I have just visited a chain of golf cart workshops. They repair 36 V battery chargers and need a replacement heat sink rectifier: the bolt-in unit that turns the transformer's output into charging current. They expect 20,000 a year. It is a cheap spare, and price decides the order.

**Electrical**
- The transformer is centre-tapped, 60 Hz, up to 65 V peak per half. The tap goes to battery negative outside our unit.
- Output is 21 A continuous, with the charger's case at up to 70 °C.
- A fault can pass 250 A for one half cycle before the fuse clears.
- The case is earthed. Our live parts must hold 500 V AC to it for a minute.
- Insulating parts must be UL 94 V-0.

**Fit**
- The charger's base has two 5.5 mm holes, 96.8 mm apart, open from both sides. We supply M5 fasteners, tightened to 2.5 N m.
- An insulating pad, 130 x 40 mm and centred on the holes, covers the base. It passes heat at about 23 K·cm²/W. Base and pad together are up to 5 mm thick.
- Everything must stay over the pad and within 30 mm above it.
- Three leads arrive at terminals in a row, 25.4 mm apart: AC, positive, AC. They have 1 mm ring lugs and No. 8-32 nuts, 3.5 mm high. The fitter works from one long side with one spanner, at 2 N m.

**Handling**
- It must take a 50 N pull on a lead, a hand leaning on it with 150 N and a 100 N push from the front, without lasting damage.
- The air in cart sheds is damp, and the transformer hums.
- The kit, fasteners included, may weigh 100 g, because it goes out by post.

We have presses, CNC machines, a soldering line and a test bench. Regular suppliers do moulding, die casting, extrusion, plating, cold heading, springs and cable sets.

## Design

**What the charger asks of two diodes**

A centre-tapped secondary needs only two diodes. Each conducts for half a cycle, then blocks both halves of the winding: 2 x 65 = 130 V. A four-diode bridge loses: with the tap on battery negative, its two extra diodes would short the halves of the winding in turn. Lifting the tap would mean rewiring the charger, and two diodes in the current's path, at about 0.9 V each, would lose 2 x 0.9 x 21 = 38 W, against 19 W here. I design for 20 W, or 10 W per diode.

The rms output current is about 1.11 x 21 = 23.3 A, and each diode's share is 23.3 / √2 = 16.5 A.

**Getting 20 W through the pad**

Air alone will not cool a flat plate of this size. Its two faces give 65 cm², and at about 10 W/m²K the rise would be some 300 K. The heat must go through the pad into the case.

A bare diode contact, 5.6 mm across, covers only 0.25 cm² of pad, which means 93 K/W. So both diodes are soldered to one copper plate, 114.3 x 28.6 x 1.5 mm. Less its holes it covers 31 cm²: 23 / 31 = 0.74 K/W, or 15 K at 20 W.

The thickness follows from how far heat spreads before the pad takes it: √(390 x 0.0015 x 0.0023) = 37 mm. The plate's end is 31.8 mm from the diode's centre. At 1 mm thickness the figure drops to 30 mm and the ends do less. A 3 mm plate adds 42 g and breaks the 100 g limit.

The plate is also the common cathode, live at battery positive. Stud-mounted diodes lose because their threads and nuts would come out on the underside, where the pad is. Button diodes solder flat. I buy 35 A, 400 V ones.

**Holding three terminals off a live plate**

The simplest terminal is a stud carried by its own copper strap. A 50 N pull then bends a 0.6 mm strap over 8.6 mm: 430 N·mm on 0.56 mm³ is about 760 MPa. Half-hard copper yields near 250 MPa, and the load would end in the diode's solder.

Separate insulating posts would need their own fasteners through the plate. Instead one nylon bridge spans the plate and uses the two mounting screws that are there anyway. Its beam is 4 mm thick and 13.7 mm high. A 2 mm shelf behind it, thickened to 3.7 mm at the haunch, stiffens it against a push. Sloping legs lead into two cupped feet.

With 150 N halfway between two studs, and the shelf ignored, the beam sees 3,380 N·mm / 125 mm³ = 27 MPa.

**Keeping earthed screws away from live copper**

The screws are earthed and pass through the live plate. Loose insulating bushes could be forgotten by the fitter, so the bridge carries its own: 7.9 mm spigots in 8.5 mm holes, with 1.2 mm of nylon round the screw hole. They end 0.2 mm above the plate's underside, so the copper lies on the pad. Their play allows the nylon to grow 0.6 mm over the hole pitch.

Each of these two holes is countersunk to 10.2 mm from below. With screw and spigot hard over to one side, the shortest way round the spigot's end is then about 1.65 mm. With a straight hole it would be 1.2 mm.

**Terminals for one spanner**

At 2 N m a No. 8-32 nut pulls about 2 / (0.2 x 0.00417) = 2,400 N. The ledge under the stud's head is 10.5 mm², so nylon alone would see 230 MPa. The stud therefore has a 6.2 mm square neck, 3 mm long, which ends level with the beam's front. The nut clamps the strap against that steel. On the way it draws the 7 mm square head 0.1 mm into the nylon, which leaves the beam gripped.

Head and neck are pressed in, 0.1 mm tight across the flats, so the stud cannot turn. Sharing 2 N m, they press the nylon with at most 2,000 x 2.9 / (4/3 x (2.9³ x 2.4 + 2.6³ x 3)) = 39 MPa. Studs moulded in would hold as well, but somebody must load three into every shot.

A groove at the thread's end lets the nut run up to the strap. The bought nut has a serrated outer face that bites the lug.

**Straps that forgive height errors**

Button diodes vary from 6.0 to 6.4 mm in height. Each strap has an upright slot, 4.8 x 5.6 mm, that gives its 4.17 mm stud 0.7 mm either way. From the tab the strap steps back under the beam, turns down and returns forward as a foot. On the diodes, two bends of 1.2 mm inside radius make a loop that flexes and so spares the solder.

The diode straps are 9.4 x 0.6 mm: 16.5 A / 5.6 mm² = 2.9 A/mm². The centre strap carries both half waves to its stud from the plate, so it is 0.8 mm thick: 23 / 7.5 = 3.1 A/mm².

**Tooling for 20,000 a year**

- Plate: pierced, countersunk and sheared from copper strip of its own width, then tumbled. A burr would hold it off the pad.
- Straps: progressive die, then barrel nickel plating. Each is one thickness throughout, with the slot clear of the bends.
- Bridge: moulded in V-0 PA6 with 30 % glass, at 0.6° of draft. One slide forms the flat front, another the stud seats.
- Studs: cold headed in 23MnB4, threads and groove rolled, tempered to class 8.8, zinc plated.
- Bought: diodes, SAC305 solder preforms, terminal nuts, M5 x 20 flange screws and nylon-insert locknuts, which hold against the hum.

The locknut's flange is 13.4 mm wide. At 2.5 N m the clamp is about 2,500 N over 117 mm², or 21 MPa on the nylon.

**Solder first, nylon after**

SAC305 reflows at 230 to 250 °C, which would melt PA6. So plate, preforms, diodes and straps are jigged and reflowed in one pass, then washed. The bridge comes down behind the tabs and over the strap steps, spigots into the plate. The studs are pressed in from behind, through the slots, against an anvil at the beam's front. The nuts follow, with a fork holding each tab against twist. The diodes are tested, and the unit is bagged with its screws and locknuts.

**Check against the brief**

- 21 A at 70 °C: to be tested. Case 70 + pad 15 + diode 10 K gives 95 °C; with spreading in the plate I estimate 105 °C, against a 175 °C limit.
- Reverse voltage: met, 400 V for 130 V.
- Fault current: met, the diodes are rated 300 A for a half cycle.
- Room: met. The unit is 114.4 x 28.6 x 26.7 mm. It sits 1.5 mm off the hole line and still leaves 4.2 mm of pad in front.
- Mounting: met. The holes are at 96.8 mm, and the screw leaves 9 mm for base and pad.
- Terminals: met. The pitch is 25.4 mm, and at least 6.3 mm of full thread is free where lug and nut need 4.5 mm.
- 2 N m with one spanner: to be tested. Moist nylon without glass would give way at about 3.7 N m, and I expect the glass to raise that.
- 2.5 N m on the feet: to be tested. They have no metal sleeves, which saves two parts, so the clamp will settle somewhat when warm. This stays open: enough must be left after warm running to press the plate on the pad, or each screw needs a conical spring washer under its head, where it bears on the base and not on nylon.
- 50 N lead pull: to be tested, with the straps estimated at no more than 150 MPa.
- 150 N lean: to be tested, 27 MPa by calculation.
- 100 N push: to be tested. This load decides the bridge's glass. In moist plain nylon, at about 1 GPa, the studs would move about 1 mm and the straps reach some 370 MPa locally, so they would take a slight set. Dry, at about 3 GPa, it would be 0.5 mm and 200 MPa. With 30 % glass the bridge keeps about 5 GPa when moist, so the straps stay below those 200 MPa, and half-hard copper yields near 250 MPa. A thicker beam and legs would also reduce it, at the cost of more weight and moulding time. Glass makes nylon more brittle and harder, so a trial must show before release that the studs do not crack the bridge and that the nuts still draw their heads in.
- 500 V AC: to be tested on the 1.65 mm path.
- V-0: met for the bridge by its grade. The diodes' epoxy and the locknuts' inserts are to be confirmed with their suppliers.
- Damp and hum: to be tested. The plate is left bare and will tarnish.
- Mass: met, about 92 g with fasteners, of which the glass in the bridge adds 2 g.
- Price: not costed.

design.py (build123d, millimetres) builds the pieces and their assembly, and ends with product, the parts list, where each made piece names the folder of its shop programs. Its other words: bodies: what moves as one, the first standing still; joins: how the copies of a body hold; order: each copy with the way it comes from, and how far; stands: false if it is held, hung or bolted down; mounted: what a wall, door or bench holds; beside: lies by the product; part_of: the larger machine; yearly: how many are made in a year; spec: the ratings, loads, sizes and flows of such a product; tools: tool points with their payload.

FILE: design.py
"""Heat sink rectifier of a 36 V, 21 A golf cart charger, with its loose mounting screws and locknuts."""
from math import atan, cos, degrees, radians, tan

from build123d import *


UP = (Align.CENTER, Align.CENTER, Align.MIN)

# Plate: heat spreader and common cathode
PLATE_L, PLATE_W, PLATE_T = 114.3, 28.6, 1.5
JIG_HOLE_D, JIG_HOLE_AT = 3, (-8.2, -8.7)
PLATE_HOLE_D = 8.5  # takes a spigot, and leaves copper under the locknut's flange
PLATE_SINK_D = 10.2  # countersunk from below, which keeps the live edge away from the screw

# Terminals: AC on the outer two, positive in the middle
STUD_PITCH, STUD_Z = 25.4, 19.2  # heights count from the plate's top
STUD_XS = (-STUD_PITCH, 0, STUD_PITCH)
DIODE_XS = (-STUD_PITCH, STUD_PITCH)
STUD_SLOT_W, STUD_SLOT_L = 4.8, 5.6  # upright in the straps, for the height tolerance of diode, solder and bends

# Bridge
BEAM_T, BEAM_TOP, BEAM_L, BEAM_EDGE_R = 4, 25.2, 71, 2
BRIDGE_Y = 1.5  # the feet stand so far behind the beam's front, which is over the plate's centre line
LEG_SLOPE = tan(radians(26))
SHELF_Z, SHELF_T = 11.5, 2  # stiffens the beam from behind
SHELF_TOP = SHELF_Z + SHELF_T
HAUNCH_TOP, HAUNCH_RUN = 15.2, 3  # the shelf swells to the beam's thickness, against bending and twist
FOOT_PITCH, FOOT_D, RIM_Z = 96.8, 17.5, 5.3
CUP_D, CUP_ROOT_R = 14.2, 0.3  # the locknut's flange lies flat on the floor
FLOOR_T = 2.8
FOOT_X, FOOT_WALL = FOOT_PITCH / 2, (FOOT_D - CUP_D) / 2
SHOULDER_X = FOOT_X - (SHELF_TOP - RIM_Z) * LEG_SLOPE
SCREW_HOLE_D = 5.5  # ISO 273 medium for M5
SPIGOT_PLAY = 0.6  # lets the nylon swell between the feet
SPIGOT_D, SPIGOT_H = PLATE_HOLE_D - SPIGOT_PLAY, PLATE_T - 0.2  # keeps the screw off the live plate
DRAFT, ROOT_R = 0.6, 1
LEAN = tan(radians(DRAFT))
SHELF_BACK = FOOT_D / 2 + SHELF_TOP * LEAN  # in line with the backs of the feet
KNEE_X = BEAM_L / 2 + (BEAM_TOP - SHELF_TOP) * LEG_SLOPE

# AR button diode, and the solder preforms as they lie after reflow
DIODE_D, DIODE_BODY_H, DIODE_H, SLUG_D = 10.2, 4.6, 6.2, 5.6
SOLDER_T, SOLDER_RIM = 0.2, 0.5

# Straps
STRAP_W, STRAP_T, STRAP_R = 9.4, 0.6, 0.8
CENTRE_STRAP_T = 0.8  # it carries both half waves
LOOP_R = 1.2  # two wide bends make a loop that spares the diode
TAB_TOP, STEP_TOP = 24.2, SHELF_Z - 0.6  # the step clears the shelf on the highest diode too
STRAP_FRONT, STRAP_BACK = -4.6, 6.8
ANODE_Z = SOLDER_T + DIODE_H
DIODE_FOOT_Z = ANODE_Z + SOLDER_T

# Stud and its nut: No. 8-32 UNC, for No. 8 or M4 ring lugs
STUD_D, STUD_P, STUD_L = 4.17, 0.794, 14.5
POINT_D, POINT_L = 2.8, 0.8
HEAD_AF, HEAD_H, HEAD_R = 7, 2.5, 0.6  # square head
NECK_AF, NECK_L, NECK_R = 6.2, 3, 0.5  # square neck, whose end backs the strap with steel
RELIEF_D, RELIEF_L = 3.2, 1.2  # groove at the thread's root diameter: the nut runs free up to the neck
THREAD_END = NECK_L + RELIEF_L
NUT_AF, NUT_H, NUT_COLLAR_D, NUT_COLLAR_H, NUT_CHAMFER = 8.7, 3.6, 9.9, 0.6, 0.2
SERRATIONS, SERRATION_W = 30, 0.3
NUT_YS = (-STRAP_T, -CENTRE_STRAP_T, -STRAP_T)  # each on its strap

# Stud seats: head and neck are both pressed into the bridge, and share a lug nut's 2 N m
BOSS_W, BOSS_TOP, BOSS_R = 11, 24.2, 0.8  # behind the beam, round each head
SEAT_PRESS = 0.1  # across the flats
SEAT_CRUSH = 0.1  # the nut draws the head so far into the nylon before the neck meets the strap
SEAT_L = NECK_L + HEAD_H

# Mounting screw and locknut: M5 x 0.8, ISO metric coarse
M5_D, M5_P, M5_AF, FLANGE_T = 5, 0.8, 8, 1
SCREW_L, SCREW_HEAD_H, SCREW_FLANGE_D, SCREW_CHAMFER = 20, 5, 11.2, 0.6
DISH_D, DISH_H, CROSS_D, CROSS_W, CROSS_H = 7.2, 0.3, 4.9, 1, 2.8
LOCKNUT_H, LOCKNUT_HEX_H, LOCKNUT_FLANGE_D = 6.7, 4.8, 13.4
CROWN_D, CROWN_BORE, CROWN_LIP = 7.8, 5.8, 0.3
INSERT_D, INSERT_BORE = 6.6, 4.2  # outside diameter
SCREW_TILT = degrees(atan((SCREW_FLANGE_D - M5_D) / 2 / (SCREW_L - SCREW_CHAMFER)))
SCREW_Z = SCREW_FLANGE_D / 2 * cos(radians(SCREW_TILT))
SCREW_PLACES = [Pos(x, y, SCREW_Z) * Rot(Z=swing) * Rot(X=90 - SCREW_TILT) * Rot(Z=roll)
                for x, y, swing, roll in ((-7.7, -67, -2, 90), (9, -66.5, 0, 150))]
LOCKNUT_PLACES = [Pos(-6.3, -32.7) * Rot(Z=-12), Pos(11.2, -31.6) * Rot(Z=35)]


def make_plate():
    with BuildPart() as plate:
        with BuildSketch():
            Rectangle(PLATE_L, PLATE_W)
            with Locations(JIG_HOLE_AT):
                Circle(JIG_HOLE_D / 2, mode=Mode.SUBTRACT)
        extrude(amount=PLATE_T)
        with Locations([Pos(x, BRIDGE_Y) * Rot(X=180) for x in (-FOOT_X, FOOT_X)]):
            CounterSinkHole(PLATE_HOLE_D / 2, PLATE_SINK_D / 2, counter_sink_angle=90)
    return plate.part


def both_sides(*half):
    """The corners of an outline that is symmetric in x, from those of its right half."""
    return [*half, *[(-x, z) for x, z in reversed(half)]]


def stud_seats():
    """The stepped square holes in the bridge."""
    with BuildPart() as seats:
        for flats, radius, start in ((NECK_AF, NECK_R, 0), (HEAD_AF, HEAD_R, NECK_L + SEAT_CRUSH)):
            with BuildSketch(Plane.XZ.offset(BRIDGE_Y - start)):
                with Locations([(x, STUD_Z) for x in STUD_XS]):
                    RectangleRounded(flats - SEAT_PRESS, flats - SEAT_PRESS, radius - SEAT_PRESS / 2)
            extrude(amount=start - SEAT_L)
    return seats.part


def make_bridge():
    """Origin: midway between the feet, on their undersides."""
    front, back = -BRIDGE_Y, BEAM_T - BRIDGE_Y
    wall_x = FOOT_X - FOOT_D / 2 + FOOT_WALL / 4  # the leg ends in the foot's wall
    heel_z = SHELF_Z - (wall_x - BEAM_L / 2) / LEG_SLOPE
    with BuildPart() as bridge:
        # Beam, haunch and legs: flat in front for the straps, drafted behind
        with BuildSketch(Plane.XZ):
            Polygon(*both_sides((BEAM_L / 2, SHELF_Z), (wall_x, heel_z), (KNEE_X, SHELF_TOP), (BEAM_L / 2, BEAM_TOP)), align=None)
        extrude(amount=FOOT_D, both=True)
        with BuildSketch(Plane.YZ):
            Polygon((front, 0), (back - SHELF_TOP * LEAN, 0), (back, SHELF_TOP),
                    (SHELF_BACK, SHELF_TOP), (SHELF_BACK - HAUNCH_RUN, HAUNCH_TOP), (back, HAUNCH_TOP),
                    (back - (BEAM_TOP - HAUNCH_TOP) * LEAN, BEAM_TOP), (front, BEAM_TOP), align=None)
        extrude(amount=FOOT_X, both=True, mode=Mode.INTERSECT)
        fillet(bridge.edges().filter_by(Axis.X).group_by(Axis.Y)[0].sort_by(Axis.Z)[0], BEAM_EDGE_R)
        # Shelf and feet, drafted down from the shelf's top
        with BuildSketch(Plane.XY.offset(SHELF_TOP)):
            with Locations((0, SHELF_BACK)):
                Rectangle(FOOT_PITCH - FOOT_WALL, SHELF_BACK - back / 2, align=(Align.CENTER, Align.MAX))
        extrude(amount=-SHELF_T, taper=DRAFT)
        with GridLocations(FOOT_PITCH, 0, 2, 1):
            Cone(FOOT_D / 2, SHELF_BACK, SHELF_TOP, align=UP)
        # The feet fall away to a low rim, which leaves room for a socket
        with BuildSketch(Plane.XZ):
            Polygon((SHOULDER_X, SHELF_TOP), (FOOT_X, RIM_Z), (FOOT_X + FOOT_D, RIM_Z), (FOOT_X + FOOT_D, SHELF_TOP), align=None)
            mirror(about=Plane.YZ)
        extrude(amount=FOOT_D, both=True, mode=Mode.SUBTRACT)
        # Cups, spigots and screw holes
        with BuildSketch(Plane.XY.offset(FLOOR_T)):
            with GridLocations(FOOT_PITCH, 0, 2, 1):
                Circle(CUP_D / 2)
        extrude(amount=BEAM_TOP, taper=-DRAFT, mode=Mode.SUBTRACT)
        with BuildSketch():
            with GridLocations(FOOT_PITCH, 0, 2, 1):
                Circle(SPIGOT_D / 2)
        extrude(amount=-SPIGOT_H, taper=DRAFT)
        with BuildSketch(Plane.XY.offset(-SPIGOT_H)):
            with GridLocations(FOOT_PITCH, 0, 2, 1):
                Circle(SCREW_HOLE_D / 2)
        extrude(amount=RIM_Z, taper=-DRAFT, mode=Mode.SUBTRACT)
        # Root radii in the cups and between beam and haunch
        floors = bridge.edges().filter_by(GeomType.CIRCLE).filter_by_position(Axis.Z, FLOOR_T - 0.1, FLOOR_T + 0.1)
        fillet(floors.group_by(SortBy.RADIUS)[-1], CUP_ROOT_R)
        fillet(bridge.edges().sort_by_distance((0, back, HAUNCH_TOP))[0], ROOT_R)
        # Bosses, which also brace the beam on the shelf, and the studs' seats
        with BuildSketch(Plane.XY.offset(SHELF_TOP)):
            with Locations([(x, front + SEAT_L) for x in STUD_XS]):
                RectangleRounded(BOSS_W, HEAD_H, BOSS_R, align=(Align.CENTER, Align.MAX))
        extrude(amount=BOSS_TOP - SHELF_TOP, taper=DRAFT)
        add(stud_seats(), mode=Mode.SUBTRACT)
    return bridge.part


def strap_path(thickness, foot_z):
    """(y, z) along the middle of the strip: tab, step under the beam, leg, foot."""
    half = thickness / 2
    step, leg, foot = STEP_TOP - half, STRAP_BACK - half, foot_z + half
    return [(-half, TAB_TOP), (-half, step), (leg, step), (leg, foot), (STRAP_FRONT, foot)]


def strap(thickness, foot_z, leg_r):
    """Origin: on the plate's top, under the back of the tab."""
    path = strap_path(thickness, foot_z)
    with BuildPart() as part:
        with BuildSketch(Plane.YZ):
            with BuildLine() as line:
                Polyline(*path)
                for corner, r in zip(path[1:], (STRAP_R, leg_r, leg_r)):
                    fillet(line.vertices().sort_by_distance(corner)[0], r + thickness / 2)
            trace(line_width=thickness)
        extrude(amount=STRAP_W / 2, both=True)
        with BuildSketch(Plane.XZ):
            with Locations((0, STUD_Z)):
                SlotOverall(STUD_SLOT_L, STUD_SLOT_W, rotation=90)
        extrude(amount=thickness, mode=Mode.SUBTRACT)
    return part.part


def make_diode_strap():
    return strap(STRAP_T, DIODE_FOOT_Z, LOOP_R)


def make_centre_strap():
    return strap(CENTRE_STRAP_T, SOLDER_T, STRAP_R)


def make_stud():
    with BuildPart() as stud:
        with BuildSketch():
            RectangleRounded(HEAD_AF, HEAD_AF, HEAD_R)
        extrude(amount=HEAD_H)
        with BuildSketch():
            RectangleRounded(NECK_AF, NECK_AF, NECK_R)
        extrude(amount=-NECK_L)
        with BuildSketch(Plane.XZ):
            Polygon((0, 0), (0, -STUD_L), (POINT_D / 2, -STUD_L), (STUD_D / 2, POINT_L - STUD_L),
                    (STUD_D / 2, -THREAD_END), (RELIEF_D / 2, -THREAD_END), (RELIEF_D / 2, 0), align=None)
        revolve()
    return stud.part


def flanged_hexagon(flats, height, flange_d, flange_t):
    """A hexagon with chamfered corners on a round flange that slopes up to the flats."""
    with BuildPart() as body:
        with BuildSketch():
            RegularPolygon(flats / 2, 6, major_radius=False)
        extrude(amount=height)
        Cone(0.49 * flats + height * tan(radians(60)), 0.49 * flats, height, align=UP, mode=Mode.INTERSECT)
        Cylinder(flange_d / 2, flange_t, align=UP)
        with Locations((0, 0, flange_t)):
            Cone(flange_d / 2, 0.49 * flats, 0.2 * (flange_d - flats), align=UP)
    return body.part


def make_terminal_nut():
    with BuildPart() as nut:
        add(flanged_hexagon(NUT_AF, NUT_H, NUT_COLLAR_D, NUT_COLLAR_H))
        Cone(STUD_D / 2 + NUT_CHAMFER, STUD_D / 2, NUT_CHAMFER, align=UP, mode=Mode.SUBTRACT)
        with Locations((0, 0, NUT_H)):
            CounterSinkHole(STUD_D / 2, STUD_D / 2 + NUT_CHAMFER, counter_sink_angle=90)
            with PolarLocations(NUT_AF / 2, SERRATIONS):  # V grooves that bite the cable lug
                Box(NUT_AF / 2, SERRATION_W, SERRATION_W, rotation=(45, 0, 0), mode=Mode.SUBTRACT)
    return nut.part


def make_diode():
    with BuildPart() as diode:
        with Locations((0, 0, DIODE_H / 2)):
            Cylinder(DIODE_D / 2, DIODE_BODY_H)
            fillet(diode.edges().filter_by(GeomType.CIRCLE), 0.5)
            Cylinder(SLUG_D / 2, DIODE_H)  # cathode below, anode above
    return diode.part


def make_diode_solder():
    with BuildPart() as solder:
        Cylinder(DIODE_D / 2 + SOLDER_RIM, SOLDER_T, align=UP)
    return solder.part


def make_anode_solder():
    with BuildPart() as solder:
        Cylinder(SLUG_D / 2, SOLDER_T, align=UP)
    return solder.part


def make_strap_solder():
    with BuildPart() as solder:
        with BuildSketch():
            with Locations((0, (STRAP_FRONT + STRAP_BACK - SOLDER_RIM) / 2)):
                RectangleRounded(STRAP_W + 2 * SOLDER_RIM, STRAP_BACK - STRAP_FRONT + SOLDER_RIM, 2 * SOLDER_RIM)
        extrude(amount=SOLDER_T)
    return solder.part


def make_mounting_screw():
    floor = SCREW_HEAD_H - DISH_H
    with BuildPart() as screw:
        add(flanged_hexagon(M5_AF, SCREW_HEAD_H, SCREW_FLANGE_D, FLANGE_T))
        with Locations((0, 0, -SCREW_L)):
            Cylinder(M5_D / 2, SCREW_L, align=UP)
        chamfer(screw.edges().sort_by(Axis.Z)[0], SCREW_CHAMFER)
        # Dished top with a No. 2 cross recess
        with Locations((0, 0, floor)):
            Cone(DISH_D / 2 - DISH_H, DISH_D / 2, DISH_H, align=UP, mode=Mode.SUBTRACT)
        with BuildSketch(Plane.XZ, Plane.YZ):
            Polygon(*both_sides((CROSS_W, floor - CROSS_H), (CROSS_D / 2, floor)), align=None)
        extrude(amount=CROSS_W / 2, both=True, mode=Mode.SUBTRACT)
        with BuildSketch(Plane.XY.offset(floor)):
            RegularPolygon(CROSS_D / 3, 4)
        extrude(amount=-CROSS_H, taper=15, mode=Mode.SUBTRACT)
    return screw.part


def make_locknut_insert():
    with BuildPart() as insert:
        with BuildSketch(Plane.XY.offset(LOCKNUT_HEX_H)):
            Circle(INSERT_D / 2)
            Circle(INSERT_BORE / 2, mode=Mode.SUBTRACT)
        extrude(amount=LOCKNUT_H - CROWN_LIP - LOCKNUT_HEX_H)
    return insert.part


def make_locknut():
    with BuildPart() as nut:
        Cylinder(CROWN_D / 2, LOCKNUT_H, align=UP)
        fillet(nut.edges().sort_by(Axis.Z)[-1], 0.7)  # the crown is rolled over the insert
        add(flanged_hexagon(M5_AF, LOCKNUT_HEX_H, LOCKNUT_FLANGE_D, FLANGE_T))
        with Locations((0, 0, LOCKNUT_H)):
            CounterBoreHole(M5_D / 2, CROWN_BORE / 2, CROWN_LIP)
        add(make_locknut_insert(), mode=Mode.SUBTRACT)
    return nut.part


if __name__ == "__main__":
    on_plate = Pos(0, 0, PLATE_T)
    assembly = Compound(children=[
        Location() * make_plate(),  # Plate-1
        *[on_plate * Pos(x, 0) * make_diode_solder() for x in DIODE_XS],  # Diode solder
        on_plate * make_strap_solder(),  # Strap solder-1
        *[on_plate * Pos(x, 0, SOLDER_T) * make_diode() for x in DIODE_XS],  # Diode
        *[on_plate * Pos(x, 0, ANODE_Z) * make_anode_solder() for x in DIODE_XS],  # Anode solder
        *[on_plate * Pos(x, 0) * make_diode_strap() for x in DIODE_XS],  # Diode strap
        on_plate * make_centre_strap(),  # Centre strap-1
        on_plate * Pos(0, BRIDGE_Y) * make_bridge(),  # Bridge-1
        *[on_plate * Pos(x, NECK_L, STUD_Z) * Rot(X=-90) * make_stud() for x in STUD_XS],  # Stud
        *[on_plate * Pos(x, y, STUD_Z) * Rot(90, 0, 90) * make_terminal_nut() for x, y in zip(STUD_XS, NUT_YS)],  # Terminal nut
        *[place * make_mounting_screw() for place in SCREW_PLACES],  # Mounting screw
        *[place * make_locknut() for place in LOCKNUT_PLACES],  # Locknut
        *[place * make_locknut_insert() for place in LOCKNUT_PLACES],  # Locknut insert
    ])

LOCKNUT = f"nylon-insert flange locknut M5, wide flange {LOCKNUT_FLANGE_D}, zinc plated"
STUDS = ["Stud-1", "Stud-2", "Stud-3"]
product = {
    "name": "Golf cart charger heat sink rectifier",
    "yearly": 20000,
    "part_of": "golf cart battery charger",
    "pieces": {
        "Plate": {"folder": "plate", "material": "copper ETP", "finish": "copper"},
        "Bridge": {"folder": "bridge", "material": "PA6 GF30 V0", "finish": "#dcdbc8 plastic"},
        "Diode strap": {"folder": "diode_strap", "material": "copper ETP", "finish": "nickel"},
        "Centre strap": {"folder": "centre_strap", "material": "copper ETP", "finish": "nickel"},
        "Stud": {"folder": "stud", "material": "bolt steel 23MnB4", "finish": "zinc steel",
                 "threads": [{"male": True, "d": STUD_D, "pitch": STUD_P, "from": [0, 0, -THREAD_END], "to": [0, 0, -STUD_L]}]},
        "Diode": {"bought": "AR button rectifier diode 35 A 400 V, 10 W loss, solderable copper contacts",
                  "material": "copper", "finish": "black plastic", "grams": 1.8},  # silicon between two copper slugs, in epoxy
        "Diode solder": {"bought": "solder preform, SAC305 disc", "material": "tin solder", "finish": "tin", "grams": 0.15},
        "Anode solder": {"bought": "solder preform, SAC305 small disc", "material": "tin solder", "finish": "tin", "grams": 0.04},
        "Strap solder": {"bought": "solder preform, SAC305 rectangle", "material": "tin solder", "finish": "tin", "grams": 0.2},
        "Terminal nut": {"bought": "serrated hex nut with collar, No. 8-32, yellow zinc", "material": "steel", "finish": "yellow zinc", "grams": 1.7,
                         "threads": [{"male": False, "d": STUD_D, "pitch": STUD_P, "from": [0, 0, 0], "to": [0, 0, NUT_H]}]},
        "Mounting screw": {"bought": f"hex flange screw M5 x {SCREW_L} with cross recess, zinc plated", "material": "steel", "finish": "zinc steel", "grams": 5,
                           "threads": [{"male": True, "d": M5_D, "pitch": M5_P, "from": [0, 0, -M5_P], "to": [0, 0, -SCREW_L]}]},
        "Locknut": {"bought": LOCKNUT, "material": "steel", "finish": "zinc steel", "grams": 2.6,
                    "threads": [{"male": False, "d": M5_D, "pitch": M5_P, "from": [0, 0, 0], "to": [0, 0, LOCKNUT_HEX_H]}]},
        "Locknut insert": {"bought": LOCKNUT, "material": "PA6", "finish": "#27408b plastic", "grams": 0.04},
    },
    "bodies": {"rectifier": ["Plate-1"]},
    "joins": [  # the solder is reflowed in one pass, in a jig that holds diodes and tabs, before the bridge goes on
        *[[f"Diode solder-{n}", "Plate-1", "solder"] for n in (1, 2)],
        *[[f"Diode-{n}", f"Diode solder-{n}", "solder"] for n in (1, 2)],
        *[[f"Anode solder-{n}", f"Diode-{n}", "solder"] for n in (1, 2)],
        *[[f"Diode strap-{n}", f"Anode solder-{n}", "solder"] for n in (1, 2)],
        ["Strap solder-1", "Plate-1", "solder"],
        ["Centre strap-1", "Strap solder-1", "solder"],
        *[[stud, "Bridge-1", "press"] for stud in STUDS],
    ],
    "order": [
        {"put": ["Plate-1"]},
        {"put": ["Diode solder-1", "Diode solder-2", "Strap solder-1"], "from": [0, 0, 1], "travel": 10},
        {"put": ["Diode-1", "Diode-2"], "from": [0, 0, 1], "travel": 15},
        {"put": ["Anode solder-1", "Anode solder-2"], "from": [0, 0, 1], "travel": 10},
        {"put": ["Diode strap-1", "Centre strap-1", "Diode strap-2"], "from": [0, 0, 1], "travel": 20},
        {"put": ["Bridge-1"], "from": [0, 0, 1], "travel": 35},
        {"put": STUDS, "from": [0, 1, 0], "travel": 30},  # pressed in against an anvil that backs the beam's front
        {"put": ["Terminal nut-1", "Terminal nut-2", "Terminal nut-3"], "from": [0, -1, 0], "travel": 20},  # a fork holds each tab against twist
        # The mounting fasteners are only bagged with the unit; each locknut comes with its insert in it
        {"put": ["Locknut-1", "Locknut insert-1"], "from": [0, 0, 1], "travel": 15},
        {"put": ["Locknut-2", "Locknut insert-2"], "from": [0, 0, 1], "travel": 15},
        {"put": ["Mounting screw-1", "Mounting screw-2"], "from": [0, 0, 1], "travel": 15},
    ],
    # In use the screws come up through the charger's base, and the locknuts in the cups clamp feet and live plate on its insulating pad;
    # pad, fuse, case and lug nuts are the charger's
    "stands": False, "mounted": ["Plate-1", "Bridge-1"],
    "beside": [f"{piece}-{n}" for piece in ("Mounting screw", "Locknut", "Locknut insert") for n in (1, 2)],
    "spec": {
        "volts": 36, "amps": 21, "hz": 60, "ka": 0.3, "watts_lost": 20, "ip": 0, "grams": 92,  # ka: the diodes' half-cycle surge
        "cooling": "conduction through the plate and the charger's insulating pad into its case",
        "mates": [*[[stud, "stud 8-32"] for stud in STUDS], ["Bridge-1", f"holes {FOOT_PITCH}"], ["Plate-1", "flat on the charger's base"]],
        "swap": {"pull": [0, 0, 1], "grip": "Bridge-1", "release": "two mounting screws and three cable lugs", "live": False, "tools": True},
        "loads": [
            *[{"on": stud, "newtons": 50, "way": [0, -1, 0]} for stud in STUDS[:2]],  # a pull on a lead
            *[{"on": "Bridge-1", "newtons": newtons, "way": way, "at": [STUD_PITCH / 2, BRIDGE_Y, PLATE_T + BEAM_TOP]}
              for newtons, way in ((150, [0, 0, -1]), (100, [0, 1, 0]))],  # a hand that leans on the beam, or pushes it back
        ],
    },
}
